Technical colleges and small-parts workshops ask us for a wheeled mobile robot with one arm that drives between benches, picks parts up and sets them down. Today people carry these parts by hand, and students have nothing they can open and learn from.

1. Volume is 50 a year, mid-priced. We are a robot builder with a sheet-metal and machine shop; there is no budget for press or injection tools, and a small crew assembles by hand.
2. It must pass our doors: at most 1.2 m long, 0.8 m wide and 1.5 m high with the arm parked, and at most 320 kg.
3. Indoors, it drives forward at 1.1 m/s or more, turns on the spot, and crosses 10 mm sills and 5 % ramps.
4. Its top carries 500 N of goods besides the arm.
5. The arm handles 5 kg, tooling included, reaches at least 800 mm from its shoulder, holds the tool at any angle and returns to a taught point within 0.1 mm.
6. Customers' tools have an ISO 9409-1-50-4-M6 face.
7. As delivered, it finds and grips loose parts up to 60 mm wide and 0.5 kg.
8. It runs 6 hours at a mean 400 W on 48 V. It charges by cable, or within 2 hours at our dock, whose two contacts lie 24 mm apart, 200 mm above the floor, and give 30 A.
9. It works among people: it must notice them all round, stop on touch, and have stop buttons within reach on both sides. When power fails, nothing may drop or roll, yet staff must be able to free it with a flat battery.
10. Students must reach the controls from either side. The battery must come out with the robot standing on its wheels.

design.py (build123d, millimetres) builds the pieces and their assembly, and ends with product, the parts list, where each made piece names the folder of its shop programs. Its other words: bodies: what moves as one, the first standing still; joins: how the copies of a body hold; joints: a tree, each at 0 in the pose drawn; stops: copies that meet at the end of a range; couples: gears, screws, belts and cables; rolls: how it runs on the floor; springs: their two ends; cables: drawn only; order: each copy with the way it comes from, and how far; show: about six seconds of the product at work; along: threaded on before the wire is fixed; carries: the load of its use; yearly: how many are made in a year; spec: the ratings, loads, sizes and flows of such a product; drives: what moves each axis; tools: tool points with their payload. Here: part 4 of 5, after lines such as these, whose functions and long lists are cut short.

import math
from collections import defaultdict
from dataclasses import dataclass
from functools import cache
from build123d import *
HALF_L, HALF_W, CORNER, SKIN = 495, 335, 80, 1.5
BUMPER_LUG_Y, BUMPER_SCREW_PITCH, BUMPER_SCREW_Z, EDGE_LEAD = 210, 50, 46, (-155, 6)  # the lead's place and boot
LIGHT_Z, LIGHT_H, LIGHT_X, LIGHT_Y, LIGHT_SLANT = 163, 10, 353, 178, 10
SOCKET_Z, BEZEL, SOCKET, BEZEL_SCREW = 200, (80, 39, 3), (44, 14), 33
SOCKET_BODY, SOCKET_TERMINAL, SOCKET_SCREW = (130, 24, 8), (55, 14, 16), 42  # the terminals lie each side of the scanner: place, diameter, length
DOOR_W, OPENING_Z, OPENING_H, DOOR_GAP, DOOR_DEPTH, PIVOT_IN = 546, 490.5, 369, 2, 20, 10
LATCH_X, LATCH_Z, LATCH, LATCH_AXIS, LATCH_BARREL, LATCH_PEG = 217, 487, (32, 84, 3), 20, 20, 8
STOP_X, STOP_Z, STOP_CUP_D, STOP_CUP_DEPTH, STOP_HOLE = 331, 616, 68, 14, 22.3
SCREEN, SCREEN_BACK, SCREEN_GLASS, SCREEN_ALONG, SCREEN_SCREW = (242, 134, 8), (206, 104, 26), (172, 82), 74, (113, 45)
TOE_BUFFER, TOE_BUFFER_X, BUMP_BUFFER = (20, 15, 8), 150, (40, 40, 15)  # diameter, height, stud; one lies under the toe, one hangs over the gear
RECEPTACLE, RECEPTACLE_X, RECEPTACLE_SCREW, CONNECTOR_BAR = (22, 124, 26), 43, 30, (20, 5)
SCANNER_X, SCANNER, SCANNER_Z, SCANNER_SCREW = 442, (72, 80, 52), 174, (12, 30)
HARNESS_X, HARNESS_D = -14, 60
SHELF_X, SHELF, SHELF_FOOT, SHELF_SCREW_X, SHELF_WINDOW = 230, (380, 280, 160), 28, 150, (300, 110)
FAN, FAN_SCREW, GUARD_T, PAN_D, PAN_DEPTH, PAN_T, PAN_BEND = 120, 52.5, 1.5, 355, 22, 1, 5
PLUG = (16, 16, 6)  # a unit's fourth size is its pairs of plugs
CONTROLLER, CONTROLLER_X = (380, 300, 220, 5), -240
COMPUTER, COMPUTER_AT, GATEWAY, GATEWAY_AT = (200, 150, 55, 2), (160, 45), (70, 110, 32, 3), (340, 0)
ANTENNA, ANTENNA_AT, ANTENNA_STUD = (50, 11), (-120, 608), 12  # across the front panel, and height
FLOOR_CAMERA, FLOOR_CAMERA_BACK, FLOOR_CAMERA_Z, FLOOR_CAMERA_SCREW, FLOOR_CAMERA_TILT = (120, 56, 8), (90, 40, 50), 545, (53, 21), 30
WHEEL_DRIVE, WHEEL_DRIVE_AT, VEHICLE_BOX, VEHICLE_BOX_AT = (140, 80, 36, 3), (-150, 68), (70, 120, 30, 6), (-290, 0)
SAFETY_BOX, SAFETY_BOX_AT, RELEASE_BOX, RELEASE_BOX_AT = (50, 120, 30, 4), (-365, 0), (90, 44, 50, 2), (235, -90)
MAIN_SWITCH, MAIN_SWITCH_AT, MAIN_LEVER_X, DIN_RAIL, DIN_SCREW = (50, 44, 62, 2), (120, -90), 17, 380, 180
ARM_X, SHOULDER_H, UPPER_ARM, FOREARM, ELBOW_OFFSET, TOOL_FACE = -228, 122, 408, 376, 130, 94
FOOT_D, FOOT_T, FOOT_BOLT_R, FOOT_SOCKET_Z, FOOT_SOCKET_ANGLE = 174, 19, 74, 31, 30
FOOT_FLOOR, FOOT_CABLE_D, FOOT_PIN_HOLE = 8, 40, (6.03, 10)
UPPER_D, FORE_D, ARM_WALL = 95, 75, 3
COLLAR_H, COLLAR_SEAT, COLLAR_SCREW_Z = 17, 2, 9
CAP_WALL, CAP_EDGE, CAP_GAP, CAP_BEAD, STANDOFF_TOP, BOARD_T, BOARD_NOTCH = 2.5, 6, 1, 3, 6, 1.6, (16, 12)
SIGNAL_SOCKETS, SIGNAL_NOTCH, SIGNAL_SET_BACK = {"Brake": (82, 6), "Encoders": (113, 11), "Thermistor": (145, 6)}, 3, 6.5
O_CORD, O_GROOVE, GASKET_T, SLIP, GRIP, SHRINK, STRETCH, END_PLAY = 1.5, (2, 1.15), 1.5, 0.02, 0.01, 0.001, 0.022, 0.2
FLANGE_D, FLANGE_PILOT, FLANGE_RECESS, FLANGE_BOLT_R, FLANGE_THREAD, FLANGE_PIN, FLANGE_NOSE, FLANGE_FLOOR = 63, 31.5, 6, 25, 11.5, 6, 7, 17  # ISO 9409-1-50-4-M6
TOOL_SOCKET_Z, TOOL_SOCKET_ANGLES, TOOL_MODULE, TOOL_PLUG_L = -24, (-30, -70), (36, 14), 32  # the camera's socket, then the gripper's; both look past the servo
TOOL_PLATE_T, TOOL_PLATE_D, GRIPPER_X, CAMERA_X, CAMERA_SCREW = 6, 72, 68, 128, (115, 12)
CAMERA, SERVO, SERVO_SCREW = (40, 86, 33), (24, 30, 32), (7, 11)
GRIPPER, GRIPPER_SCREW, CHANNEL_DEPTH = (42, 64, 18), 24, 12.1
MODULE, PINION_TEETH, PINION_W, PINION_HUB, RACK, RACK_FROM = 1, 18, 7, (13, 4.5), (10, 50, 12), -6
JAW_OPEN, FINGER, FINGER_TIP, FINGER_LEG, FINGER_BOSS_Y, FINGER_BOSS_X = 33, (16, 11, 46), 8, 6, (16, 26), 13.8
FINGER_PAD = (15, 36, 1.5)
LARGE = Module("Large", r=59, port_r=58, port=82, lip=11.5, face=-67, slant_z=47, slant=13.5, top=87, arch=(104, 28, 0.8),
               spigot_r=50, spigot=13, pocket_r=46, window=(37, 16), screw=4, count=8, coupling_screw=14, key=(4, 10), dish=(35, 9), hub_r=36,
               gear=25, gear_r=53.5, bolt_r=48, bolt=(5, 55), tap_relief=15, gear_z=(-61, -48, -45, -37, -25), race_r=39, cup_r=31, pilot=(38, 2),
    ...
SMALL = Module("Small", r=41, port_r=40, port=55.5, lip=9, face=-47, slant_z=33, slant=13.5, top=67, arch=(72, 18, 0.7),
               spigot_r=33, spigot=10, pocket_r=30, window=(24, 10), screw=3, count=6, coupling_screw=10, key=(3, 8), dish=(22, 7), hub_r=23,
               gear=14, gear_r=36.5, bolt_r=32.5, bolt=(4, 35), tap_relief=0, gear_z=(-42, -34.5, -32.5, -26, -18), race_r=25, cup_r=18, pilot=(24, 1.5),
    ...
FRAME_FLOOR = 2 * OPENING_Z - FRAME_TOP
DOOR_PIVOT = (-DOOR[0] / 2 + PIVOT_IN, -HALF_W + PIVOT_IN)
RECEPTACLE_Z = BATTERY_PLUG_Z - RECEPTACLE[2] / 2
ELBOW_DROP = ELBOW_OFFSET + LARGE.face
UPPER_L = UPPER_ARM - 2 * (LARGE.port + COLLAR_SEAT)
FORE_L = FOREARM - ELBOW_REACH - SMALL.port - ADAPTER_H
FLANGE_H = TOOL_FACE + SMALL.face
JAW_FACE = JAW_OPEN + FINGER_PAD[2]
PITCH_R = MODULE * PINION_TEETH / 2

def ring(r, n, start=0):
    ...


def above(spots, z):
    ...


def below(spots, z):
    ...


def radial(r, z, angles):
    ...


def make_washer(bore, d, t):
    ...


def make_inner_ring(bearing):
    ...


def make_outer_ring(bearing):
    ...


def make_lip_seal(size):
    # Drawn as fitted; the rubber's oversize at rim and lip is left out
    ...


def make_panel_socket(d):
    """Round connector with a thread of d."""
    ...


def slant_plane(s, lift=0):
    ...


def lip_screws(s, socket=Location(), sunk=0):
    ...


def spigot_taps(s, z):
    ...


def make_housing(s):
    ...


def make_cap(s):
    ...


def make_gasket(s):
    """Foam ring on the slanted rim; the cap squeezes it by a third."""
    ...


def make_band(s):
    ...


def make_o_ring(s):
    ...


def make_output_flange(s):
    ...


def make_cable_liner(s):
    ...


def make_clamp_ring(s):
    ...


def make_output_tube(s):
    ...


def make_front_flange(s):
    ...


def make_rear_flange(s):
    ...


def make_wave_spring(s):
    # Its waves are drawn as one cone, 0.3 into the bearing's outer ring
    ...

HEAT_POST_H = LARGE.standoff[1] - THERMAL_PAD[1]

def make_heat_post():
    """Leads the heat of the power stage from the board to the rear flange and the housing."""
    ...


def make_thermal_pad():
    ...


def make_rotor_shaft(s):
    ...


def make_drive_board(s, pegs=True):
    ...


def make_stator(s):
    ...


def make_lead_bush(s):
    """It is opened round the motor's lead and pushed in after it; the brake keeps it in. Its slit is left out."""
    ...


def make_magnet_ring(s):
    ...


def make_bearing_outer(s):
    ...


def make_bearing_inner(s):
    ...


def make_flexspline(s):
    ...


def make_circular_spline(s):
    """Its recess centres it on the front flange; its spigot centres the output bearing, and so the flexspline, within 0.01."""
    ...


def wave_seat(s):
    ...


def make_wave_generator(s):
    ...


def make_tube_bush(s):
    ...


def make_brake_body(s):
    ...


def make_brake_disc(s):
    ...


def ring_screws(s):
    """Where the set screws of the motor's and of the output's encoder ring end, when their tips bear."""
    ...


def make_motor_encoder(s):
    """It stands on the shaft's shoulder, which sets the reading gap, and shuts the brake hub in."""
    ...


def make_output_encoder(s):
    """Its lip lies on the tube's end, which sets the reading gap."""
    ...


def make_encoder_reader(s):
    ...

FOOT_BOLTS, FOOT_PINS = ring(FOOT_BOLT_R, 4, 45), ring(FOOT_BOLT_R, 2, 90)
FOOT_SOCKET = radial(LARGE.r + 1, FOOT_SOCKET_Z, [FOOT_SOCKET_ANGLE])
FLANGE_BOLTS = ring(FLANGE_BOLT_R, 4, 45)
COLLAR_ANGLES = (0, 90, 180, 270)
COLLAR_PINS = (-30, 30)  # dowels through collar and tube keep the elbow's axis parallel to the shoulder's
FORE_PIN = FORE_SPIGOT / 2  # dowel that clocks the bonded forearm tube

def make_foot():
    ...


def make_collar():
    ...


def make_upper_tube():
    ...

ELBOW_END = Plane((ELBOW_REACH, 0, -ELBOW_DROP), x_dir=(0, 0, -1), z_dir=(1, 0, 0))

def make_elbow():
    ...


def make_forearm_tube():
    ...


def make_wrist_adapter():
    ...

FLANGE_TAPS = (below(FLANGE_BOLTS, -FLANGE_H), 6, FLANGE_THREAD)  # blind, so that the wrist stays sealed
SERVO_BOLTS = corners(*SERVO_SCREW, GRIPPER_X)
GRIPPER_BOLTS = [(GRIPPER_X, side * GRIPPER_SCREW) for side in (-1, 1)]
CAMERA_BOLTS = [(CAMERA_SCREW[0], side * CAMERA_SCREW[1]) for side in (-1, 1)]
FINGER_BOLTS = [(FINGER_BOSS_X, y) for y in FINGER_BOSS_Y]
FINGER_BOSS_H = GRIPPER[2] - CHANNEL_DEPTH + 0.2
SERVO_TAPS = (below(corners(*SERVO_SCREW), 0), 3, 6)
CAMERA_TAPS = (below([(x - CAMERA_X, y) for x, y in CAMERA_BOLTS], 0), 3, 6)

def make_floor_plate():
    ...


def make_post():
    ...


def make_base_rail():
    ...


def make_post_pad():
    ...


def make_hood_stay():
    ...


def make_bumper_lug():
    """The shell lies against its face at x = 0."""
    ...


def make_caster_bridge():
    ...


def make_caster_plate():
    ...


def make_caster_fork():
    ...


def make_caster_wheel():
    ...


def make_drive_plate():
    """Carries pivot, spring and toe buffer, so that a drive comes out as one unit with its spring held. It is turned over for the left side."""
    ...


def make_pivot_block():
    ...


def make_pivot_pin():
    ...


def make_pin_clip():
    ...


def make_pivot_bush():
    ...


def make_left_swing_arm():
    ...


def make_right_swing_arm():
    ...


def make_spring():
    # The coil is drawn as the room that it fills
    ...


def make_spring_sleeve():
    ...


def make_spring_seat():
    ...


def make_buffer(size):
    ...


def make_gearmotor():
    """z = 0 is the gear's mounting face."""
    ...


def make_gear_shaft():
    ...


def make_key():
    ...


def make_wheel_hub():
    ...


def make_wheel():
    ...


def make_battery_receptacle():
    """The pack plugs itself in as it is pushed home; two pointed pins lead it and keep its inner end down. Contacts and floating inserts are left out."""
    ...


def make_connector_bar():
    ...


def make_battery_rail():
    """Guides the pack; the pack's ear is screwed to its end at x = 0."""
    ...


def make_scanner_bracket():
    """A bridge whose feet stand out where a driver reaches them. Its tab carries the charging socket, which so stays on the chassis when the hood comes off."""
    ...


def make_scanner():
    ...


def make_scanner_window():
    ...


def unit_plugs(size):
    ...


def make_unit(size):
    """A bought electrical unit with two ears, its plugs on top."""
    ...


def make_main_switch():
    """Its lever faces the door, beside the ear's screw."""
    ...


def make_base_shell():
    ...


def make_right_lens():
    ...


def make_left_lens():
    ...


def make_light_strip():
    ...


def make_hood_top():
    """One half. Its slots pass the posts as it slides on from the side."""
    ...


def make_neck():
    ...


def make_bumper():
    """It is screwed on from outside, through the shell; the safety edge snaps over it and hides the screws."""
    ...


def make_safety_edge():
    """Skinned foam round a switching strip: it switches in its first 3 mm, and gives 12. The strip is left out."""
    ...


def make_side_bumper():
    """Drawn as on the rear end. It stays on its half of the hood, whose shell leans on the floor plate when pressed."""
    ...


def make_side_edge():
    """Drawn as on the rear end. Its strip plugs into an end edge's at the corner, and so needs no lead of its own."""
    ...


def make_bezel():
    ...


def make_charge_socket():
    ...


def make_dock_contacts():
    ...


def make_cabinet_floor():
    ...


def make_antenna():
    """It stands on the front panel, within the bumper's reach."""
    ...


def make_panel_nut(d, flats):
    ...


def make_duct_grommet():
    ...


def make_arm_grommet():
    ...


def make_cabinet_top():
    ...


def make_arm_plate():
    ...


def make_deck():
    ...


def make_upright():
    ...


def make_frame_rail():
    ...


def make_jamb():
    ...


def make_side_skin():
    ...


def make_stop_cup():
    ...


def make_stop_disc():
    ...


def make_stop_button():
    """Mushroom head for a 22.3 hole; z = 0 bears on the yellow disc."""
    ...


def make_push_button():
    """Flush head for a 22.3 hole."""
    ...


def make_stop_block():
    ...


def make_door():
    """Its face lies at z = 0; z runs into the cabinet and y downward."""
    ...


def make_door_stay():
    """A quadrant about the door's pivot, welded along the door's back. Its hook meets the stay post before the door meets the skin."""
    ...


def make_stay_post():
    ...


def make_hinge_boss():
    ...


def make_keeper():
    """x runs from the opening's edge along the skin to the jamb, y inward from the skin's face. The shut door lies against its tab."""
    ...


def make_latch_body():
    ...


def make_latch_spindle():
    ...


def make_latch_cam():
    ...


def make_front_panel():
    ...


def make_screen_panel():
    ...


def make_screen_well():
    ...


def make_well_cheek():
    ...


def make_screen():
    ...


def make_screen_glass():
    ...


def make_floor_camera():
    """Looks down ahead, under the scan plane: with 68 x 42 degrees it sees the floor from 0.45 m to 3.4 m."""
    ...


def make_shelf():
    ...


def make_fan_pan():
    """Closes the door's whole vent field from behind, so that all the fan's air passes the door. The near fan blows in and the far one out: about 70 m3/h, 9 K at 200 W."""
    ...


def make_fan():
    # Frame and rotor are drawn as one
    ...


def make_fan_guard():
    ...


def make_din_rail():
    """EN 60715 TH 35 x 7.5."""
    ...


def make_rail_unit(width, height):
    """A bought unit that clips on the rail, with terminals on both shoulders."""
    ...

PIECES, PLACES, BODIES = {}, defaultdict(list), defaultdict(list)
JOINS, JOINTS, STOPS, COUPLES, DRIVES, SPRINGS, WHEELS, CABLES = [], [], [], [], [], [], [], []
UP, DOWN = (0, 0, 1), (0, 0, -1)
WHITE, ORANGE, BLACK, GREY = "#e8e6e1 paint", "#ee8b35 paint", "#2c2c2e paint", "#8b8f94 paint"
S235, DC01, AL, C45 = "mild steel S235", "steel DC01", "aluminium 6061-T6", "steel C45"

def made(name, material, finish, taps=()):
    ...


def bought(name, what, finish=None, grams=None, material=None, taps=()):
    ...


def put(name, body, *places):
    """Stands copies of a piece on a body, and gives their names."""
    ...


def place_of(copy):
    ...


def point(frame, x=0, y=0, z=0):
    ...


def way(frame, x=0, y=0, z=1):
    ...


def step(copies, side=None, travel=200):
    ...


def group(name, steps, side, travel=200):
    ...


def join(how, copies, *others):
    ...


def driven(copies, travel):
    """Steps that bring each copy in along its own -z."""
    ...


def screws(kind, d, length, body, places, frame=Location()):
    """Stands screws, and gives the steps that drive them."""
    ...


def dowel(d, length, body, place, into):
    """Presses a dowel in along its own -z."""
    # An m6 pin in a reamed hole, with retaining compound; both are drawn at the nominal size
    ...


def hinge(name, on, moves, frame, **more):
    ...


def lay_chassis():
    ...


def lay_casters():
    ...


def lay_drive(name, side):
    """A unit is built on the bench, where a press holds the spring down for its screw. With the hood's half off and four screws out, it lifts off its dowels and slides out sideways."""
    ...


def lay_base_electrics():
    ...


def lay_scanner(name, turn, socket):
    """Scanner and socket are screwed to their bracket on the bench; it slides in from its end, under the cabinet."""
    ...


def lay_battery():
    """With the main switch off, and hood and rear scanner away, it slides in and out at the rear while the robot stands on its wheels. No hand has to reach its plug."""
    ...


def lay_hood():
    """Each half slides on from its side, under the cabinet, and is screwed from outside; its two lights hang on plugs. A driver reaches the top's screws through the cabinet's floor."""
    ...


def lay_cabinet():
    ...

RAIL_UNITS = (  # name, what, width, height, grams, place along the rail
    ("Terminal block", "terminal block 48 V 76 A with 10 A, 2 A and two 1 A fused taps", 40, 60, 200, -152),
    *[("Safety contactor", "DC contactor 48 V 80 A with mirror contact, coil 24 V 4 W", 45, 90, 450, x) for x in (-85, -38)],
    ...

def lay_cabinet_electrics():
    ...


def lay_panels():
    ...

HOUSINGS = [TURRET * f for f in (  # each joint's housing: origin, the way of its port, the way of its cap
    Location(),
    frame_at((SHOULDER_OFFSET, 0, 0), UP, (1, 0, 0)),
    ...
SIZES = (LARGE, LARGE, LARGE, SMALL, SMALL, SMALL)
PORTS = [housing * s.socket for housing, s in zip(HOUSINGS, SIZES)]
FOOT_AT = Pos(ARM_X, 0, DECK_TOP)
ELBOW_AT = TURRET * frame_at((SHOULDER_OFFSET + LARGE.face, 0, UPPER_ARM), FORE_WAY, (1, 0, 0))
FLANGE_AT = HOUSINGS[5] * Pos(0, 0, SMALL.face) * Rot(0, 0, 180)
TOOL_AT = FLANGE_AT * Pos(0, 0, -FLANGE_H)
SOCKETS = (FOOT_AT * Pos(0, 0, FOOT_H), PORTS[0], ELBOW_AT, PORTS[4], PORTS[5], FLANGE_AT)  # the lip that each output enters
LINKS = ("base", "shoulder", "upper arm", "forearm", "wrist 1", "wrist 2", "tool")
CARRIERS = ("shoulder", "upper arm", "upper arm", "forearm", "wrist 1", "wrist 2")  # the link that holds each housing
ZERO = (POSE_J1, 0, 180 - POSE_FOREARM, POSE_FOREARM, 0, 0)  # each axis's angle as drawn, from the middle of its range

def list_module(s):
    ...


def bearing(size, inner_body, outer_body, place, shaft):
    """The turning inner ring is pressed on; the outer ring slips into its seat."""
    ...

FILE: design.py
def seal_spigot(s, body, socket, spigot):
    """O-ring and clocking dowel on a spigot."""
    ring_ = put(f"{s.name} O-ring", body, socket * Pos(0, 0, 1 + O_GROOVE[0] / 2 - s.spigot))
    return [step(ring_, way(socket, 0, 0, -1), 15), dowel(*s.key, body, socket * radial(s.spigot_r - s.key[1] / 2, -s.lip / 2, [0])[0], spigot)]


def couple(s, body, socket):
    """The screw ring of a lip, and the band that is pulled over it."""
    return [*screws("ISO10642", s.screw, s.coupling_screw, body, lip_screws(s, socket, 0.2)), {"put": put(f"{s.name} band", body, socket), "in_place": "opened"}]


def lay_module(k):
    """Builds joint k + 1 aside, without its cap; gives the group's steps."""
    s, at, case, axis = SIZES[k], HOUSINGS[k], CARRIERS[k], f"J{k + 1}"
    output, rotor = LINKS[k] if case == LINKS[k + 1] else LINKS[k + 1], f"{axis} rotor"
    out, spun = SOCKETS[k] * Pos(0, 0, -s.face), at * Rot(0, 0, 180)  # the rotor stands with its set screw at the low side of the rim
    front, back = way(at, 0, 0, -1), way(at)
    fit = lambda piece, body, place: put(f"{s.name} {piece}", body, place)
    housing, stator, flange, rear = (fit(piece, case, at) for piece in ("housing", "stator", "front flange", "rear flange"))
    shaft, magnets, wave, bush, disc, code = (fit(piece, rotor, spun) for piece in ("rotor shaft", "magnet ring", "wave generator", "tube bush", "brake disc", "motor encoder"))
    spline, race, brake, reader = (fit(piece, case, at) for piece in ("circular spline", "bearing outer", "brake", "encoder reader"))
    cup, inner, clamp, tube, spigot = (fit(piece, output, out) for piece in ("flexspline", "bearing inner", "clamp ring", "output tube", "output flange"))
    absolute = fit("output encoder", output, spun)
    seal, tube_seal = fit("shaft seal", case, at * Pos(0, 0, s.gear_z[4])), fit("tube seal", rotor, at * Pos(0, 0, s.shaft_front))
    board = fit("drive board", case, at * Pos(0, 0, s.board_z))
    front_rings = bearing(s.front_bearing, rotor, case, at * Pos(0, 0, s.front_z), shaft[0])
    rear_rings = bearing(s.rear_bearing, rotor, case, at * Pos(0, 0, s.rear_bearing_z), shaft[0])
    gasket = fit("gasket", case, at * slant_plane(s).location)
    join("glue", gasket, housing[0])
    join("glue", front_rings[1:], flange[0])  # retaining compound: this bearing locates the rotor, the rear one floats
    join("press", stator, housing[0])
    join("press", seal, flange[0])
    join("press", bush + tube_seal, shaft[0])
    join("glue", magnets, shaft[0])
    join("glue", clamp, tube[0])
    sense = 1 if case == LINKS[k + 1] else -1
    limit = [-175 - ZERO[k], 175 - ZERO[k]]  # the joint's own range; the controller keeps the arm out of the cabinet and out of itself
    hinge(axis, LINKS[k], LINKS[k + 1], at * Pos(0, 0, (s.gear_z[0] + s.gear_z[1]) / 2), range=limit)
    hinge(f"{axis} motor", case, rotor, at)
    COUPLES.append({"follows": f"{axis} motor", "drive": axis, "ratio": 100 * sense, "between": wave + cup, "unit": True})
    DRIVES.append({"joint": axis, "by": stator + magnets, "brake": True, **({"rated": 130, "peak": 200, "speed": 150} if s is LARGE else {"rated": 14, "peak": 34, "speed": 180})})
    plate = [step(rear), step(fit("wave spring", case, at * Pos(0, 0, s.spring_seat)), front, 20)]
    lead_bush = fit("lead bush", case, at * Pos(*s.lead_way[0]))
    join("press", lead_bush, rear[0])
    if s.heat_post:
        foot = at * Pos(*s.heat_post[1:], s.rear_z)
        post, pad = put("Heat post", case, foot), put("Thermal pad", case, foot * Pos(0, 0, HEAT_POST_H))
        join("glue", pad, post[0])
        plate += [step(post, back, 20), *screws("ISO10642", 3, 12, case, below([(0, 0)], 0.2 - s.rear_t), foot), step(pad, back, 10)]
    # The rear flange goes in first: a sleeve on the shaft's tail runs in its bore and guides the magnets through the stator
    spindle = [step(shaft), step(magnets, back, 100), step(bush, back, 20), step(tube_seal, front, 20), step(rear_rings, back, 70), step(front_rings, front, 30), step(flange, front, 40),
               step(seal, front, 20), step(wave, front, 30), *screws("ISO4762", *s.wave_screw[:2], rotor, below(s.wave_bolts, wave_seat(s)), at)]
    pins = [dowel(*s.drive_pin, output, out * p, clamp[0]) for p in below(s.drive_pins, s.pin_z + s.drive_pin[1])]
    # The brake's disc floats on its hub, but is drawn as one with it
    return [step(housing), step(stator, front, 100), *group(f"{axis} rear flange", plate, back, 70),
            *screws("ISO4762", s.screw, 2 * s.screw + s.rear_t - (s is SMALL), case, above(s.rear_bolts, s.rear_z), at), step(lead_bush, back, 70),
            *group(f"{axis} spindle", spindle, front, 140),
            step(spline, front, 60), *group(f"{axis} tube", [step(clamp), *pins, step(tube, back, 130)], front, 150), step(cup, front, 60), step(race + inner, front, 50),
            *screws("ISO4762", *s.bolt, case, below(s.bolts, s.gear_z[0]), at),
            *group(f"{axis} flange", [step(spigot), step(fit("cable liner", output, out), back, 30)], front, 30),
            *screws("ISO4762", *s.clamp_screw[:2], output, below(s.clamp_bolts, s.clamp_seat), out), *seal_spigot(s, output, SOCKETS[k], spigot[0]),
            step(brake + disc, back, 60), step(code, back, 40), *screws("ISO4026", *s.ring_screw, rotor, ring_screws(s)[0], spun),
            step(reader, back, 40), *screws("ISO4762", 3, s.brake_screw[1], case, above(s.brake_bolts, s.reader_top), at),
            step(absolute, back, 30), *screws("ISO4026", *s.ring_screw, output, ring_screws(s)[1], spun),
            step(gasket, back, 60), step(put(f"Standoff {s.standoff[1]}", case, *[at * p for p in above(s.standoffs, s.rear_z)]), back, 50), step(board, back, 30),
            step(put(f"Standoff {STANDOFF_TOP}", case, *[at * p for p in above(s.standoffs, s.board_z + BOARD_T)]), back, 20)]


def lay_caps():
    """The caps go on when the arm stands and its leads are plugged in, all on the open upper face of each board."""
    steps = []
    for s, at, case in zip(SIZES, HOUSINGS, CARRIERS):
        steps += [step(put(f"{s.name} cap", case, at), way(at), 60), *screws("ISO7380", 3, 6, case, above(s.standoffs, s.cap_seat + CAP_WALL), at)]
    steps[1] = {"put": steps[1]["put"], "path": [[0, 0, 40], [-450, 0, 0]]}  # the shoulder's screws come in under the elbow
    return steps


def lay_arm():
    for s in (LARGE, SMALL):
        list_module(s)
    made("Foot", AL, BLACK)
    made("Collar", AL, BLACK, [spigot_taps(LARGE, 0)])
    made("Wrist adapter", AL, BLACK, [spigot_taps(SMALL, 0)])
    made("Elbow", "aluminium A356", BLACK)
    made("Tool flange", AL, BLACK, [FLANGE_TAPS])
    made("Upper tube", AL, ORANGE)
    made("Forearm tube", AL, ORANGE)
    bought("Service socket", "panel socket M12, 8 poles", "black plastic", 15, "brass", [([Pos(0, 0, 0)], 12, 6, True, 1)])
    bought("Tool socket", "panel socket M8, 8 poles, 24 V 1.5 A", "chrome", 3, "brass", [([Pos(0, 0, 0)], 8, 6, True, 1), ([Pos(0, 0, 5.6)], 8, 3.6, True, 1)])
    bought("Arm grommet", "rubber duct grommet for a 40 hole", "black rubber", material="rubber EPDM")
    grommet = put("Arm grommet", "base", FOOT_AT * Pos(0, 0, FOOT_FLOOR))
    join("press", grommet, "Foot-1")
    module = lambda k, side: group(f"joint {k + 1}", lay_module(k), side, 60)
    steps = [step(put("Foot", "base", FOOT_AT), UP, 30), *screws("ISO4762", 8, 30, "base", above(FOOT_BOLTS, FOOT_T - 9), FOOT_AT), step(grommet, UP, 90),
             step(put("Service socket", "base", FOOT_AT * FOOT_SOCKET[0]), way(FOOT_SOCKET[0]), 20),
             # J1 and J2 are coupled on the bench, where a driver reaches the ring's lower screws
             *group("joints 1 and 2", [*module(0, UP), *module(1, way(PORTS[0])), *couple(LARGE, "shoulder", PORTS[0])], UP, 60), *couple(LARGE, "base", SOCKETS[0])]

    collars, tube = put("Collar", "upper arm", PORTS[1], PORTS[2]), put("Upper tube", "upper arm", PORTS[1] * Pos(0, 0, COLLAR_SEAT))
    join("glue", collars, tube[0])  # the set screws centre the tube while the glue cures
    link = [step(tube)]
    for collar, port in zip(collars, PORTS[1:3]):
        link += [step([collar], way(port, 0, 0, -1), 40), *screws("ISO4026", 5, 5, "upper arm", radial(UPPER_D / 2 + 5, COLLAR_SCREW_Z, COLLAR_ANGLES), port),
                 *[dowel(4, 8, "upper arm", port * p, collar) for p in radial(UPPER_D / 2 - ARM_WALL, COLLAR_SCREW_Z, COLLAR_PINS)], *seal_spigot(LARGE, "upper arm", port, collar)]
    steps += [*group("upper arm", link, UP, 40), *couple(LARGE, "upper arm", PORTS[1]), *module(2, UP), *couple(LARGE, "upper arm", PORTS[2])]

    start = ELBOW_AT * ELBOW_END.location
    elbow, tube, adapter = put("Elbow", "forearm", ELBOW_AT), put("Forearm tube", "forearm", start), put("Wrist adapter", "forearm", PORTS[3])
    join("glue", elbow + adapter, tube[0])
    link = [step(elbow), step(tube, way(start), 40), step(adapter, way(start), 40), *seal_spigot(SMALL, "forearm", PORTS[3], adapter[0]),
            *[dowel(4, 8, "forearm", start * radial(FORE_D / 2 - 8, z, [0])[0], into) for z, into in ((FORE_PIN, elbow[0]), (FORE_L - FORE_PIN, adapter[0]))]]
    steps += [*group("forearm", link, way(ELBOW_AT, 0, 0, -1), 40), *couple(LARGE, "forearm", ELBOW_AT), *module(3, way(start)), *couple(SMALL, "forearm", PORTS[3])]
    for k in (4, 5):
        steps += [*module(k, way(PORTS[k], 0, 0, -1)), *couple(SMALL, LINKS[k], PORTS[k])]
    flange = put("Tool flange", "tool", FLANGE_AT)
    sockets = put("Tool socket", "tool", *[FLANGE_AT * p for p in radial(SMALL.r, TOOL_SOCKET_Z, TOOL_SOCKET_ANGLES)])
    bought("Tool module", "potted tool interface module, CAN to RS-485, 48 V to 24 V 1.5 A", "black plastic", 25, "polyurethane")
    interface = put("Tool module", "tool", FLANGE_AT * Pos(0, 0, FLANGE_FLOOR - FLANGE_H))
    join("glue", interface, flange[0])
    pin = dowel(FLANGE_PIN, 12, "tool", TOOL_AT * Pos(FLANGE_BOLT_R, 0, 7) * Rot(180, 0, 0), flange[0])  # pressed into the bare flange, so that no bearing takes the force
    return [*steps, *group("tool flange", [step(flange), pin, step(interface, UP, 50)], DOWN, 40), *couple(SMALL, "tool", FLANGE_AT),
            *[step([copy], way(place_of(copy)), 15) for copy in sockets], *lay_caps()]


JAW_TURN = round(math.degrees(JAW_OPEN / PITCH_R), 2)


def lay_tool():
    servo = "self-locking geared servo motor 24 V 0.6 A with encoder and RS-485 driver, 1 Nm"  # 35 N a jaw after friction; its pads hold 0.7 kg at 4 g. The tool's own 0.7 kg count within the arm's 5
    made("Tool plate", AL, "#55524f paint")
    made("Gripper body", AL, "#827d79 paint")
    made("Rack", "brass C360", "brass", [(below(FINGER_BOLTS, 0), 3, 7)])
    made("Pinion", C45, "blackened steel")
    made("Finger", AL, "#8e1c22 paint")
    made("Finger pad", "rubber NBR", "grey rubber")
    bought("Tool plug", "straight cable plug M8, 8 poles", "black plastic", 8, "brass", [([Pos(0, 0, 5.8)], 8, 3.6, False, 1)])
    bought("Servo", servo, "#33302e paint", 85, "aluminium", [SERVO_TAPS])
    bought("Servo shaft", servo, "steel", 5, "steel")
    bought("Camera", "smart depth camera 24 V 5 W, finds the part itself and sends its place by RS-485", "#dcd9d2 paint", 130, "aluminium", [CAMERA_TAPS])
    bought("Camera glass", PIECES["Camera"]["bought"], "black plastic", 3, "glass")
    top = TOOL_AT * Pos(GRIPPER_X, 0, 0)
    under = top * Pos(0, 0, -TOOL_PLATE_T)
    plate, body = put("Tool plate", "tool", TOOL_AT), put("Gripper body", "tool", under)
    drive = put("Servo", "tool", top) + put("Servo shaft", "pinion", top)
    wheel = under * Pos(0, 0, -PINION_W - 0.2)
    pinion = put("Pinion", "pinion", wheel)
    camera = put("Camera", "tool", TOOL_AT * Pos(CAMERA_X, 0, 0)) + put("Camera glass", "tool", TOOL_AT * Pos(CAMERA_X + 6, 0, 0))
    hinge("grip", "tool", "pinion", wheel, range=[-JAW_TURN, 0])
    DRIVES.append({"joint": "grip", "by": drive, "rated": 1, "peak": 1.5, "speed": 320})
    jaws = [step(body)]
    for name, turn in (("right jaw", 0), ("left jaw", 180)):
        at = under * Rot(0, 0, turn)
        rack, finger = put("Rack", name, at * Pos(0, 0, 0.05 - CHANNEL_DEPTH)), put("Finger", name, at * Pos(0, 0, 0.05 - CHANNEL_DEPTH - FINGER_BOSS_H))
        JOINTS.append({"name": name, "type": "slide", "on": "tool", "moves": name, "at": point(at, FINGER_BOSS_X, 10, -6), "axis": way(at, 0, 1, 0), "range": [-JAW_OPEN, 0]})
        STOPS.extend({"joint": name, "at": end, "between": finger + body} for end in (-JAW_OPEN, 0))
        COUPLES.append({"follows": name, "drive": "grip", "ratio": JAW_OPEN / JAW_TURN, "between": rack + pinion})
        face = place_of(finger[0]) * Pos(0, JAW_FACE, FINGER_PAD[1] / 2 - FINGER[2]) * Rot(90, 0, 0)
        pad = put("Finger pad", name, face)
        join("glue", pad, finger[0])
        jaws += [step(rack, UP, 30), step(finger, DOWN, 30), *screws("ISO10642", 3, 16, name, below(FINGER_BOLTS, -FINGER_LEG), place_of(finger[0])), step(pad, way(face), 10)]
    steps = [step(plate), step(drive, UP, 40), step(camera, UP, 40), *screws("ISO10642", 3, 10, "tool", below(SERVO_BOLTS + CAMERA_BOLTS, -TOOL_PLATE_T), TOOL_AT),
             step(pinion, DOWN, 30), *screws("ISO4026", 3, 4, "pinion", radial(6.5, -PINION_HUB[1] / 2, [0]), wheel), *group("jaws", jaws, DOWN, 40),
             *screws("ISO4762", 4, 14, "tool", above(GRIPPER_BOLTS, 0), TOOL_AT)]
    return [*group("gripper", steps, DOWN, 60), *screws("ISO10642", 6, 16, "tool", below(FLANGE_BOLTS, -TOOL_PLATE_T), TOOL_AT), *driven(put("Tool plug", "tool", *PLACES["Tool socket"]), 15)]


ORDER = [*lay_chassis(), *lay_casters(), *lay_drive("left", -1), *lay_drive("right", 1), *lay_base_electrics(), *lay_scanner("front", 180, "Dock contacts"),
         *lay_cabinet(), *lay_cabinet_electrics(), *lay_battery(), *lay_scanner("rear", 0, "Charge socket"), *lay_hood(), *lay_panels(), *lay_arm(), *lay_tool()]

# ================================================================ Cables
# A pair or a bundle is drawn as one round cable, and its plug and ties are left out
# The arm's cores and the wrist motors' leads are threaded with their contacts crimped on, and the plug housings go on afterwards; the large joints' power plugs are soldered.
RED, DARK, BLUE, PALE, AMBER, YELLOW = "red rubber", "black rubber", "blue rubber", "grey rubber", "orange rubber", "yellow rubber"
BEND = 3.1  # bend radius, in diameters
PLUGGED = (7, 3)  # how far a power plug and a signal plug enter their sockets on a board
PAIR, SIGNAL_PITCH, SIGNAL_LEAD = 1.6, 1.25, 1  # a twisted pair of 0.14 mm2; the signal plugs' pitch; the thickness of a flat lead inside a joint


def cable(d, finish, route):
    """route lists (body, corner); each corner is rounded."""
    through, mark = [], lambda body, p, v: through.append([body, [round(c, 2) for c in p], [round(c, 4) for c in v]])
    ways = [(b[1] - a[1]).normalized() for a, b in zip(route, route[1:])]
    mark(*route[0], ways[0])
    for (body, p), u, v in zip(route[1:], ways, ways[1:]):
        turn = math.acos(min(u.dot(v), 1))
        if turn < 0.15:
            mark(body, p, (u + v).normalized())
            continue
        r, inward, n = BEND * d, (v - u * u.dot(v)).normalized(), math.ceil(turn / 0.55)
        for a in (turn * k / n for k in range(n + 1)):
            mark(body, p + u * r * (math.sin(a) - math.tan(turn / 2)) + inward * r * (1 - math.cos(a)), u * math.cos(a) + inward * math.sin(a))
    mark(*route[-1], ways[-1])
    CABLES.append({"d": d, "finish": finish, "through": through})


def on(body, frame, *points):
    return [(body, (frame * Pos(*p)).position) for p in points]


def wire(d, finish, start, *moves, end_on="base"):
    """A cable in the vehicle. A number is a height to go to, a pair a place at that height; the last move is the far terminal."""
    points = [Vector(start)]
    for move in (*moves[:-1], tuple(moves[-1])[:2], tuple(moves[-1])[2]):
        last = points[-1]
        p = Vector(last.X, last.Y, move) if isinstance(move, (int, float)) else Vector(*move, last.Z) if len(move) == 2 else Vector(*move)
        points += [p] * ((p - last).length > 0.01)
    cable(d, finish, [(end_on if k >= len(points) - 2 else "base", p) for k, p in enumerate(points)])


def plugs(copy, size):
    return [point(place_of(copy), x, y, size[2] + PLUG[2]) for x, y in unit_plugs(size)]


def terminal(k, side, x=0):
    """On a shoulder of the k-th unit of the rail."""
    return SHELF_X + RAIL_UNITS[k][5] + x, side * 38, FRAME_FLOOR + RAIL_UNITS[k][3] - 20


def crown(k, x, y):
    """On top of the k-th unit of the rail."""
    return SHELF_X + RAIL_UNITS[k][5] + x, y, FRAME_FLOOR + RAIL_UNITS[k][3]


DUCT = [(HARNESS_X + x, y) for x, y in ((2, 19), (12, 0), (-2, -19), (-19, 9), (-10, -6), (-16, -16), (-22, 0))]
PACK = RECEPTACLE_X - RECEPTACLE[0] / 2  # the face of the battery's receptacle that its cables leave


def wire_base(vehicle, guard):
    inlet = HALF_L - SKIN - SOCKET_BODY[2] - SOCKET_TERMINAL[2]
    for side, finish in ((-1, RED), (1, DARK)):
        y = side * SOCKET_TERMINAL[0]
        wire(6, finish, (-inlet, y, SOCKET_Z), (PACK, y, SOCKET_Z))
        wire(6, finish, (inlet, y, SOCKET_Z), (430, y), (430, side * 120), (8, side * 120, RECEPTACLE_Z + 7), (8, side * 42), (PACK, side * 42, RECEPTACLE_Z + 7))
    wire(4, BLUE, (PACK, -32, SOCKET_Z), (-215, -32), vehicle[7])
    for k, side in enumerate((-1, 1)):
        drive, motor = plugs(f"Wheel drive-{k + 1}", WHEEL_DRIVE), place_of(f"Gearmotor-{k + 1}")
        inner, outer, arm_body = 1 - k, k, ("left", "right")[k] + " swing arm"
        wire(8, AMBER, drive[4 + outer], 170, point(motor, 0, 42, -110), end_on=arm_body)
        wire(5, PALE, drive[4 + inner], 158, point(motor, 0, 42, -170), end_on=arm_body)
        wire(5, BLUE, drive[outer], 110, (-240, side * 88), vehicle[1 + 10 * k])
        wire(5, PALE, drive[inner], 125, (-240, side * 20), (-320, side * 20), guard[3 + 2 * k])
        light = side * (HALF_W - SKIN - 3)
        wire(3, DARK, (-LIGHT_X, light, LIGHT_Z), (-LIGHT_X, side * 100), vehicle[10 * k])
        wire(3, DARK, (LIGHT_X, light, LIGHT_Z), (LIGHT_X, side * 140), (-210, side * 140), vehicle[3 + 6 * k])
    x, y, z = SCANNER_X - SCANNER[0] / 2, SCANNER[1] / 2, SCANNER_Z + 12
    wire(5, BLUE, (-x, vehicle[2][1], z), vehicle[2])
    wire(5, BLUE, (SCANNER_X + 20, y, z - 6), (SCANNER_X + 20, 152), (vehicle[8][0], 152), vehicle[8])
    wire(6, PALE, (-x, guard[2][1], z), guard[2])
    wire(6, PALE, (SCANNER_X + 20, -y, z - 6), (SCANNER_X + 20, -152), (guard[0][0], -152), guard[0])
    x, y = HALF_L - SKIN - 3, EDGE_LEAD[0]
    wire(4, DARK, (-x, -y, BUMPER_SCREW_Z), (-460, -y), 100, guard[6])
    wire(4, DARK, (x, y, BUMPER_SCREW_Z), (460, y), 152, (460, -128), (guard[1][0], -128), guard[1])


def wire_vehicle():
    switch, vehicle, arm = plugs("Main switch-1", MAIN_SWITCH), plugs("Vehicle controller-1", VEHICLE_BOX), plugs("Arm controller-1", CONTROLLER)
    computer, gateway, guard, release = plugs("Computer-1", COMPUTER), plugs("Gateway-1", GATEWAY), plugs("Safety module-1", SAFETY_BOX), plugs("Brake release unit-1", RELEASE_BOX)
    drives = [plugs(f"Wheel drive-{k}", WHEEL_DRIVE) for k in (1, 2)]
    block, first, second, breakers, safety, converter, precharge = (lambda side, x=0, k=k: terminal(k, side, x) for k in range(len(RAIL_UNITS)))
    wire_base(vehicle, guard)
    wire(12, AMBER, (PACK, DUCT[0][1], RECEPTACLE_Z + RECEPTACLE[2] / 2), DUCT[0], 625, switch[3])
    wire(12, AMBER, switch[0], 560, (18, switch[0][1]), 372, block(-1, -10))
    wire(12, AMBER, block(1, 8), 417, first(-1, -10))
    wire(12, AMBER, first(1, -10), 417, second(-1, -10))
    wire(12, AMBER, second(1, -10), 417, breakers(-1))
    wire(4, AMBER, block(1, -6), 385, (block(1, -6)[0], 70), (precharge(1)[0], 70), precharge(1))
    wire(4, AMBER, precharge(-1), 385, (precharge(-1)[0], -95), (breakers(-1, 18)[0], -95), breakers(-1, 18))
    wire(3, PALE, crown(4, -15, 0), 441, crown(6, 0, -24))
    wire(9, AMBER, breakers(1, -18), 420, (160, 80), (20, 80), 560, arm[9])
    wire(6, AMBER, block(-1, 10), 415, (110, -100), (converter(-1, 24)[0], -100), converter(-1, 24))
    for k, drive in enumerate(drives):
        wire(8, AMBER, breakers(1, 18 * k), 431 + 11 * k, DUCT[2 - k], 182, drive[3 - k])
    wire(5, RED, converter(1, -24), 407, (280, 56), (0, 56), DUCT[3], 212, vehicle[6])
    wire(5, PALE, safety(-1, -16), 408, (200, -74), (30, -74), DUCT[5], 209, (-335, -24), guard[7])
    wire(5, BLUE, gateway[0], 600, DUCT[4], 220, vehicle[4])
    antenna, eye = point(place_of("Antenna-1"), z=14), point(place_of("Floor camera-1"), z=-FLOOR_CAMERA_BACK[2])
    wire(3, DARK, gateway[2], antenna[2], (240, antenna[1]), antenna)
    wire(4, PALE, eye, (-420, 0), (-420, 90), (-5, 90), 436, (crown(4, 0, 0)[0], 90), crown(4, 0, 22))
    wire(4, RED, block(1, 16), 397, (block(1, 16)[0], 108), (safety(1, -16)[0], 108), safety(1, -16))
    wire(4, YELLOW, crown(4, 12, -20), 436, (306, -120), (-4, -120), 570, (arm[2][0], -120), arm[2])
    wire(4, RED, block(1, -16), 400, (28, 24), 580, release[1])
    wire(4, RED, release[3], 590, (-60, -30), DUCT[6], 165, drives[0][2])
    wire(4, RED, Vector(drives[0][2]) + (5, 0, 0), 100, (-125, -68), (-125, 68), drives[1][3])
    wire(4, RED, release[0], 548, (170, -130), (-110, -130), arm[6])
    reset, lift = (point(place_of(f"Button contacts-{k}"), z=-40) for k in (1, 2))
    wire(4, PALE, lift, (-400, lift[1]), (-300, -112), (200, -112), release[2])
    wire(4, PALE, reset, (-400, reset[1]), (-400, 100), (6, 100), 441, (280, 100), crown(4, 10, 15))
    for k, contactor in enumerate((first, second)):
        wire(4, PALE, safety(-1, 8 * k - 8), 400 - 6 * k, (safety(-1, 8 * k - 8)[0], -85 + 18 * k), (contactor(-1, 14)[0], -85 + 18 * k), contactor(-1, 14))
    wire(4, RED, converter(-1, -10), 420, safety(-1, 16))
    wire(4, PALE, safety(-1, 8), 430, (240, -112), (10, -112), 535, arm[8])
    wire(5, RED, converter(1, -12), 428, (300, 125), (22, 125), 545, computer[1])
    wire(4, RED, converter(1, 24), 433, (340, 112), (12, 112), 580, arm[7])
    wire(4, RED, converter(1, 12), 418, (400, 70), (437, 60), 520, gateway[5])
    wire(5, BLUE, gateway[4], 540, computer[3])
    wire(5, BLUE, gateway[1], 568, (250, 10), (-130, 50), arm[5])
    screen = place_of("Screen-1")
    wire(6, DARK, point(screen, -90, 0, -SCREEN_BACK[2]), point(screen, -90, 0, -SCREEN_BACK[2] - 25), computer[2])
    for side, x, name in ((-1, 6, "near"), (1, 0, "far")):  # each fan's lead hangs in a loop beside its door's pivot
        half, y, z = Rot(0, 0, 180 * (side > 0)), SKIN + PAN_DEPTH + 14 - HALF_W, FRAME_FLOOR + 150
        for finish, shift in ((RED, -1.5), (DARK, 1.5)):
            (u, v, w), beside = converter(side, x + shift), DOOR_PIVOT[0] + 25 + shift
            cable(2, finish, on("base", Location(), (u, v, w), (u, v, z + shift), (u, side * 132, z + shift), (28, side * 132, z + shift), (28, side * 190, z + shift))
                  + on("base", half, (beside, -190, z + shift), (beside, -260, z + shift), (beside, -260, z - 90))
                  + on(f"{name} door", half, (beside + 25, y, z - 90), (beside + 25, y, OPENING_Z - shift), (-FAN / 2, y, OPENING_Z - shift)))
    y = HALF_W - SKIN - STOP_CUP_DEPTH - SKIN - 40  # the stop buttons lie in one loop
    for side in (-1, 1):
        wire(4, PALE, safety(1, 8 * side), 415 + 3 * side, (safety(1, 8 * side)[0], 100 + 6 * side), (440, 100 + 6 * side), (440, side * 170), STOP_Z, (STOP_X + 8, side * 170), (STOP_X + 8, side * y, STOP_Z))
        wire(4, PALE, (STOP_X - 8, side * y, STOP_Z), (STOP_X - 8, side * 190), (8 - STOP_X, side * 190), (8 - STOP_X, side * y, STOP_Z))
    wire(4, PALE, (-8 - STOP_X, -y, STOP_Z), (-8 - STOP_X, y, STOP_Z))
    socket = FOOT_AT * FOOT_SOCKET[0]
    wire(4, PALE, point(socket, z=-2), point(socket, z=13 - LARGE.r), 600, arm[1])
    return arm[4]


def lane(s, core):
    """The four cables lie side by side: 0 V, 48 V, the CAN pair, and the pair of logic and release line."""
    return (core - 1.5) * s.core[1]


def to_plug(k, core, mouth, x):
    """From the bus plug that faces mouth, on the board of joint k + 1, to the bend at x."""
    s = SIZES[k]
    reach, pitch, signal = s.bus_plug
    y, z = (-pitch, 0, signal - SIGNAL_PITCH, signal + SIGNAL_PITCH)[core], s.board_z + BOARD_T + 2.6
    if s.stacked_inlet and mouth and core < 2:
        y, z = -pitch / 2, z + pitch * (core == 0)
    return on(CARRIERS[k], HOUSINGS[k], (mouth - reach - PLUGGED[core > 1], y, z), (mouth - reach + 2.5, y, z), (x, lane(s, core), z))


def twisted(bodies, frame, z0, z1, aside, across):
    """Along a frame's z axis, from its own y to the way across."""
    turn = math.atan2(-Vector(way(frame, 1, 0, 0)).dot(Vector(across)), Vector(way(frame, 0, 1, 0)).dot(Vector(across)))
    turn = abs(turn) if abs(turn) > 3.1 else turn
    return [on(body, frame, (-aside * math.sin(turn * u), aside * math.cos(turn * u), z0 + (z1 - z0) * u))[0] for body, u in zip(bodies, (0, 0.5, 1))]


def by_shaft(k, core, neighbour):
    """From the board out through the hollow shaft."""
    s, output = SIZES[k], LINKS[k] if CARRIERS[k] == LINKS[k + 1] else LINKS[k + 1]
    return to_plug(k, core, 0, 0) + twisted((CARRIERS[k], CARRIERS[k], output), HOUSINGS[k], s.tube_to - 2, s.tube_from, lane(s, core), way(neighbour, 0, 1, 0))


def by_port(k, core):
    """From the board down its notch and out through the window, to the port's axis."""
    s = SIZES[k]
    y, z, x = lane(s, core), s.rear_z + 1.7 * s.core[0], (s.r + s.port - s.spigot) / 2 + 0.3
    return to_plug(k, core, s.notch_x, s.notch_x + 1) + on(CARRIERS[k], HOUSINGS[k], (s.notch_x + 1, y, z), (x, y, z), (x, y, 0))


def wire_joint(s, at, case):
    """Each lead comes up through its notch and turns in to its socket, on top of the board."""
    (mouth, middle, pitch, _, _, x, y), d = s.motor_plug, s.lead[4]
    rim, low, top = s.board_r - SIGNAL_NOTCH / 2 - 0.3, s.reader_top + 3.6 if s.lead_inside else s.brake_top - 5, s.board_z + BOARD_T + 2.6
    thermistor, *phases = [(s.lead_way[0][0] + u, s.lead_way[0][1] + v) for u, v in ring(d / math.sqrt(2), 4, s.lead[2] - 135)]
    for k, start in zip((1, 0, -1), phases):
        up = (x, y + k * (d + 0.2))
        cable(d, AMBER, on(case, at, (*start, s.stator[3]), (*start, low), (*up, low + 14 * (not s.lead_inside)), (*up, top), (mouth - 2.5, middle + k * pitch, top), (mouth + PLUGGED[0], middle + k * pitch, top)))
    for (angle, _), finish, z in zip(SIGNAL_SOCKETS.values(), (RED, PALE, BLUE), (s.brake_top - 4, s.reader_top - BOARD_T / 2, low)):
        frame = at * Rot(0, 0, angle)
        start = on(case, at, (*thermistor, s.stator[3]), (*thermistor, z)) if finish == BLUE else on(case, frame, (s.brake[0], 0, z))
        cable(SIGNAL_LEAD, finish, start + on(case, frame, (rim, 0, z), (rim, 0, top), (s.signal_mouth - PLUGGED[1], 0, top)))

def wire_arm(source):
    for core, finish in enumerate((DARK, RED, BLUE, YELLOW)):
        y, (thick, thin) = lane(LARGE, core), (PAIR if core > 1 else s.core[0] for s in (LARGE, SMALL))
        feed = on("base", Location(), (ARM_X, y, 640), (source[0], source[1] + y, 560), (source[0], source[1] + y, source[2]))
        cable(thick, finish, by_shaft(0, core, FOOT_AT) + feed)
        cable(thick, finish, by_port(0, core) + by_shaft(1, core, HOUSINGS[0])[::-1])
        cable(thick, finish, by_port(1, core) + twisted(["upper arm"] * 3, PORTS[1], 0, UPPER_L, y, way(HOUSINGS[2], 0, 1, 0)) + by_port(2, core)[::-1])
        cable(thin, finish, by_shaft(2, core, ELBOW_AT) + on("forearm", ELBOW_AT, (0, y, -30), (ELBOW_DROP - 30, y, -ELBOW_DROP)) + by_port(3, core)[::-1])
        for k in (3, 4):
            cable(thin, finish, by_shaft(k, core, HOUSINGS[k + 1]) + by_port(k + 1, core)[::-1])
        if finish != YELLOW:
            cable(thin, finish, by_shaft(5, core, FLANGE_AT) + on("tool", FLANGE_AT, (0, lane(SMALL, core), FLANGE_FLOOR - FLANGE_H + TOOL_MODULE[1])))
    for joint in zip(SIZES, HOUSINGS, CARRIERS):
        wire_joint(*joint)
    sockets = PLACES["Tool socket"]
    for socket in sockets:
        cable(3, DARK, on("tool", socket, (0, 0, TOOL_MODULE[0] / 2 - SMALL.r), (0, 0, -2)))
    camera, servo = (on("tool", socket, (0, 0, TOOL_PLUG_L - 8), (0, 0, TOOL_PLUG_L + 14)) for socket in sockets)
    cable(3, DARK, camera + on("tool", TOOL_AT, (92, -30, 20), (CAMERA_X - CAMERA[0] / 2, -30, 20)))
    cable(3, DARK, servo + on("tool", TOOL_AT, (GRIPPER_X, -70, 12), (GRIPPER_X, -SERVO[1] / 2, 12)))


wire_arm(wire_vehicle())

if __name__ == "__main__":
    assembly = Compound(children=[
        *[at * make_floor_plate() for at in PLACES["Floor plate"]],  # Floor plate
        *[at * make_caster_bridge() for at in PLACES["Caster bridge"]],  # Caster bridge
        *[at * make_post() for at in PLACES["Post"]],  # Post
        *[at * make_post_pad() for at in PLACES["Post pad"]],  # Post pad
        *[at * make_base_rail() for at in PLACES["Base rail"]],  # Base rail
        *[at * make_connector_bar() for at in PLACES["Connector bar"]],  # Connector bar
        *[at * make_hood_stay() for at in PLACES["Hood stay"]],  # Hood stay
        *[at * make_bumper_lug() for at in PLACES["Bumper lug"]],  # Bumper lug
        *[at * make_battery_rail() for at in PLACES["Battery rail"]],  # Battery rail
        *[at * make_caster_plate() for at in PLACES["Caster plate"]],  # Caster plate
        *[at * make_caster_fork() for at in PLACES["Caster fork"]],  # Caster fork
        *[at * make_caster_wheel() for at in PLACES["Caster wheel"]],  # Caster wheel
        *[at * make_left_swing_arm() for at in PLACES["Left swing arm"]],  # Left swing arm
        *[at * make_pivot_bush() for at in PLACES["Pivot bush"]],  # Pivot bush
        *[at * make_gearmotor() for at in PLACES["Gearmotor"]],  # Gearmotor
        *[at * make_gear_shaft() for at in PLACES["Gear shaft"]],  # Gear shaft
        *[at * make_key() for at in PLACES["Key"]],  # Key
        *[at * make_wheel_hub() for at in PLACES["Wheel hub"]],  # Wheel hub
        *[at * make_wheel() for at in PLACES["Wheel"]],  # Wheel
        *[at * make_washer(9, 30, 3) for at in PLACES["Hub washer"]],  # Hub washer
        *[at * make_pivot_block() for at in PLACES["Pivot block"]],  # Pivot block
        *[at * make_pivot_pin() for at in PLACES["Pivot pin"]],  # Pivot pin
        *[at * make_pin_clip() for at in PLACES["Pin clip"]],  # Pin clip
        *[at * make_buffer(TOE_BUFFER) for at in PLACES["Buffer"]],  # Buffer
        *[at * make_buffer(BUMP_BUFFER) for at in PLACES["Bump buffer"]],  # Bump buffer
        *[at * make_drive_plate() for at in PLACES["Drive plate"]],  # Drive plate
        *[at * make_spring_sleeve() for at in PLACES["Spring sleeve"]],  # Spring sleeve
        *[at * make_spring() for at in PLACES["Spring"]],  # Spring
        *[at * make_spring_seat() for at in PLACES["Spring seat"]],  # Spring seat
        *[at * make_right_swing_arm() for at in PLACES["Right swing arm"]],  # Right swing arm
        *[at * make_unit(WHEEL_DRIVE) for at in PLACES["Wheel drive"]],  # Wheel drive
        *[at * make_unit(VEHICLE_BOX) for at in PLACES["Vehicle controller"]],  # Vehicle controller
        *[at * make_unit(SAFETY_BOX) for at in PLACES["Safety module"]],  # Safety module
        *[at * make_battery_receptacle() for at in PLACES["Battery receptacle"]],  # Battery receptacle
        *[at * make_scanner() for at in PLACES["Scanner"]],  # Scanner
        *[at * make_scanner_window() for at in PLACES["Scanner window"]],  # Scanner window
        *[at * make_scanner_bracket() for at in PLACES["Scanner bracket"]],  # Scanner bracket
        *[at * make_hood_top() for at in PLACES["Hood top"]],  # Hood top
        *[at * make_neck() for at in PLACES["Neck"]],  # Neck
        *[at * make_base_shell() for at in PLACES["Base shell"]],  # Base shell
        *[at * make_light_strip() for at in PLACES["Light strip"]],  # Light strip
        *[at * make_right_lens() for at in PLACES["Right lens"]],  # Right lens
        *[at * make_left_lens() for at in PLACES["Left lens"]],  # Left lens
        *[at * make_bezel() for at in PLACES["Bezel"]],  # Bezel
        *[at * make_charge_socket() for at in PLACES["Charge socket"]],  # Charge socket
        *[at * make_bumper() for at in PLACES["Bumper"]],  # Bumper
        *[at * make_safety_edge() for at in PLACES["Safety edge"]],  # Safety edge
        *[at * make_side_bumper() for at in PLACES["Side bumper"]],  # Side bumper
        *[at * make_side_edge() for at in PLACES["Side edge"]],  # Side edge
        *[at * make_dock_contacts() for at in PLACES["Dock contacts"]],  # Dock contacts
        *[at * make_cabinet_floor() for at in PLACES["Cabinet floor"]],  # Cabinet floor
        *[at * make_cabinet_top() for at in PLACES["Cabinet top"]],  # Cabinet top
        *[at * make_arm_plate() for at in PLACES["Arm plate"]],  # Arm plate
        *[at * make_upright() for at in PLACES["Upright"]],  # Upright
        *[at * make_frame_rail() for at in PLACES["Frame rail"]],  # Frame rail
        *[at * make_hinge_boss() for at in PLACES["Hinge boss"]],  # Hinge boss
        *[at * make_jamb() for at in PLACES["Jamb"]],  # Jamb
        *[at * make_side_skin() for at in PLACES["Side skin"]],  # Side skin
        *[at * make_stop_cup() for at in PLACES["Stop cup"]],  # Stop cup
        *[at * make_keeper() for at in PLACES["Keeper"]],  # Keeper
        *[at * make_fan_pan() for at in PLACES["Fan pan"]],  # Fan pan
        *[at * make_fan() for at in PLACES["Fan"]],  # Fan
        *[at * make_fan_guard() for at in PLACES["Fan guard"]],  # Fan guard
        *[at * make_door() for at in PLACES["Door"]],  # Door
        *[at * make_door_stay() for at in PLACES["Door stay"]],  # Door stay
        *[at * make_stay_post() for at in PLACES["Stay post"]],  # Stay post
        *[at * make_antenna() for at in PLACES["Antenna"]],  # Antenna
        *[at * make_panel_nut(ANTENNA_STUD, 17) for at in PLACES["Antenna nut"]],  # Antenna nut
        *[at * make_latch_body() for at in PLACES["Latch body"]],  # Latch body
        *[at * make_latch_spindle() for at in PLACES["Latch spindle"]],  # Latch spindle
        *[at * make_washer(5.3, 10, 1) for at in PLACES["Hinge washer"]],  # Hinge washer
        *[at * make_latch_cam() for at in PLACES["Latch cam"]],  # Latch cam
        *[at * make_panel_nut(LATCH_BARREL, 26) for at in PLACES["Latch nut"]],  # Latch nut
        *[at * make_washer(5.3, 15, 1.2) for at in PLACES["Latch washer"]],  # Latch washer
        *[at * make_washer(13, 24, 2.5) for at in PLACES["Post washer"]],  # Post washer
        *[at * make_duct_grommet() for at in PLACES["Duct grommet"]],  # Duct grommet
        *[at * make_unit(CONTROLLER) for at in PLACES["Arm controller"]],  # Arm controller
        *[at * make_din_rail() for at in PLACES["Mounting rail"]],  # Mounting rail
        *[at * make_rail_unit(*RAIL_UNITS[0][2:4]) for at in PLACES["Terminal block"]],  # Terminal block
        *[at * make_rail_unit(*RAIL_UNITS[2][2:4]) for at in PLACES["Safety contactor"]],  # Safety contactor
        *[at * make_rail_unit(*RAIL_UNITS[3][2:4]) for at in PLACES["Breaker block"]],  # Breaker block
        *[at * make_rail_unit(*RAIL_UNITS[4][2:4]) for at in PLACES["Safety controller"]],  # Safety controller
        *[at * make_rail_unit(*RAIL_UNITS[5][2:4]) for at in PLACES["Converter"]],  # Converter
        *[at * make_rail_unit(*RAIL_UNITS[6][2:4]) for at in PLACES["Precharge relay"]],  # Precharge relay
        *[at * make_shelf() for at in PLACES["Shelf"]],  # Shelf
        *[at * make_unit(COMPUTER) for at in PLACES["Computer"]],  # Computer
        *[at * make_unit(GATEWAY) for at in PLACES["Gateway"]],  # Gateway
        *[at * make_main_switch() for at in PLACES["Main switch"]],  # Main switch
        *[at * make_unit(RELEASE_BOX) for at in PLACES["Brake release unit"]],  # Brake release unit
        *[at * make_stop_disc() for at in PLACES["Stop disc"]],  # Stop disc
        *[at * make_stop_button() for at in PLACES["Stop button"]],  # Stop button
        *[at * make_stop_block() for at in PLACES["Stop contacts"]],  # Stop contacts
        *[at * make_screen_panel() for at in PLACES["Screen panel"]],  # Screen panel
        *[at * make_screen_well() for at in PLACES["Screen well"]],  # Screen well
        *[at * make_well_cheek() for at in PLACES["Well cheek"]],  # Well cheek
        *[at * make_screen() for at in PLACES["Screen"]],  # Screen
        *[at * make_screen_glass() for at in PLACES["Screen glass"]],  # Screen glass
        *[at * make_front_panel() for at in PLACES["Front panel"]],  # Front panel
        *[at * make_floor_camera() for at in PLACES["Floor camera"]],  # Floor camera
        *[at * make_push_button() for at in PLACES["Reset button"]],  # Reset button
        *[at * make_push_button() for at in PLACES["Release button"]],  # Release button
        *[at * make_stop_block() for at in PLACES["Button contacts"]],  # Button contacts
        *[at * make_deck() for at in PLACES["Deck"]],  # Deck
        *[at * make_arm_grommet() for at in PLACES["Arm grommet"]],  # Arm grommet
        *[at * make_foot() for at in PLACES["Foot"]],  # Foot
        *[at * make_panel_socket(12) for at in PLACES["Service socket"]],  # Service socket
        *[at * make_housing(LARGE) for at in PLACES["Large housing"]],  # Large housing
        *[at * make_stator(LARGE) for at in PLACES["Large stator"]],  # Large stator
        *[at * make_front_flange(LARGE) for at in PLACES["Large front flange"]],  # Large front flange
        *[at * make_rear_flange(LARGE) for at in PLACES["Large rear flange"]],  # Large rear flange
        *[at * make_rotor_shaft(LARGE) for at in PLACES["Large rotor shaft"]],  # Large rotor shaft
        *[at * make_magnet_ring(LARGE) for at in PLACES["Large magnet ring"]],  # Large magnet ring
        *[at * make_wave_generator(LARGE) for at in PLACES["Large wave generator"]],  # Large wave generator
        *[at * make_tube_bush(LARGE) for at in PLACES["Large tube bush"]],  # Large tube bush
        *[at * make_brake_disc(LARGE) for at in PLACES["Large brake disc"]],  # Large brake disc
        *[at * make_motor_encoder(LARGE) for at in PLACES["Large motor encoder"]],  # Large motor encoder
        *[at * make_circular_spline(LARGE) for at in PLACES["Large circular spline"]],  # Large circular spline
        *[at * make_bearing_outer(LARGE) for at in PLACES["Large bearing outer"]],  # Large bearing outer
        *[at * make_brake_body(LARGE) for at in PLACES["Large brake"]],  # Large brake
        *[at * make_encoder_reader(LARGE) for at in PLACES["Large encoder reader"]],  # Large encoder reader
        *[at * make_cap(LARGE) for at in PLACES["Large cap"]],  # Large cap
        *[at * make_flexspline(LARGE) for at in PLACES["Large flexspline"]],  # Large flexspline
        *[at * make_bearing_inner(LARGE) for at in PLACES["Large bearing inner"]],  # Large bearing inner
        *[at * make_clamp_ring(LARGE) for at in PLACES["Large clamp ring"]],  # Large clamp ring
        *[at * make_output_tube(LARGE) for at in PLACES["Large output tube"]],  # Large output tube
        *[at * make_output_flange(LARGE) for at in PLACES["Large output flange"]],  # Large output flange
        *[at * make_output_encoder(LARGE) for at in PLACES["Large output encoder"]],  # Large output encoder
        *[at * make_lip_seal(LARGE.seal) for at in PLACES["Large shaft seal"]],  # Large shaft seal
        *[at * make_lip_seal(LARGE.tube_seal) for at in PLACES["Large tube seal"]],  # Large tube seal
        *[at * make_drive_board(LARGE) for at in PLACES["Large drive board"]],  # Large drive board
        *[at * make_inner_ring(LARGE.front_bearing) for at in PLACES["Bearing 6808 inner"]],  # Bearing 6808 inner
        *[at * make_outer_ring(LARGE.front_bearing) for at in PLACES["Bearing 6808 outer"]],  # Bearing 6808 outer
        *[at * make_inner_ring(LARGE.rear_bearing) for at in PLACES["Bearing 6805 inner"]],  # Bearing 6805 inner
        *[at * make_outer_ring(LARGE.rear_bearing) for at in PLACES["Bearing 6805 outer"]],  # Bearing 6805 outer
        *[at * make_wave_spring(LARGE) for at in PLACES["Large wave spring"]],  # Large wave spring
        *[at * make_wave_spring(SMALL) for at in PLACES["Small wave spring"]],  # Small wave spring
        *[at * make_heat_post() for at in PLACES["Heat post"]],  # Heat post
        *[at * make_thermal_pad() for at in PLACES["Thermal pad"]],  # Thermal pad
        *[at * make_lead_bush(LARGE) for at in PLACES["Large lead bush"]],  # Large lead bush
        *[at * make_gasket(LARGE) for at in PLACES["Large gasket"]],  # Large gasket
        *[at * make_cable_liner(LARGE) for at in PLACES["Large cable liner"]],  # Large cable liner
        *[at * make_o_ring(LARGE) for at in PLACES["Large O-ring"]],  # Large O-ring
        *[at * make_band(LARGE) for at in PLACES["Large band"]],  # Large band
        *[at * make_collar() for at in PLACES["Collar"]],  # Collar
        *[at * make_upper_tube() for at in PLACES["Upper tube"]],  # Upper tube
        *[at * make_elbow() for at in PLACES["Elbow"]],  # Elbow
        *[at * make_forearm_tube() for at in PLACES["Forearm tube"]],  # Forearm tube
        *[at * make_wrist_adapter() for at in PLACES["Wrist adapter"]],  # Wrist adapter
        *[at * make_o_ring(SMALL) for at in PLACES["Small O-ring"]],  # Small O-ring
        *[at * make_housing(SMALL) for at in PLACES["Small housing"]],  # Small housing
        *[at * make_stator(SMALL) for at in PLACES["Small stator"]],  # Small stator
        *[at * make_front_flange(SMALL) for at in PLACES["Small front flange"]],  # Small front flange
        *[at * make_rear_flange(SMALL) for at in PLACES["Small rear flange"]],  # Small rear flange
        *[at * make_rotor_shaft(SMALL) for at in PLACES["Small rotor shaft"]],  # Small rotor shaft
        *[at * make_magnet_ring(SMALL) for at in PLACES["Small magnet ring"]],  # Small magnet ring
        *[at * make_wave_generator(SMALL) for at in PLACES["Small wave generator"]],  # Small wave generator
        *[at * make_tube_bush(SMALL) for at in PLACES["Small tube bush"]],  # Small tube bush
        *[at * make_brake_disc(SMALL) for at in PLACES["Small brake disc"]],  # Small brake disc
        *[at * make_motor_encoder(SMALL) for at in PLACES["Small motor encoder"]],  # Small motor encoder
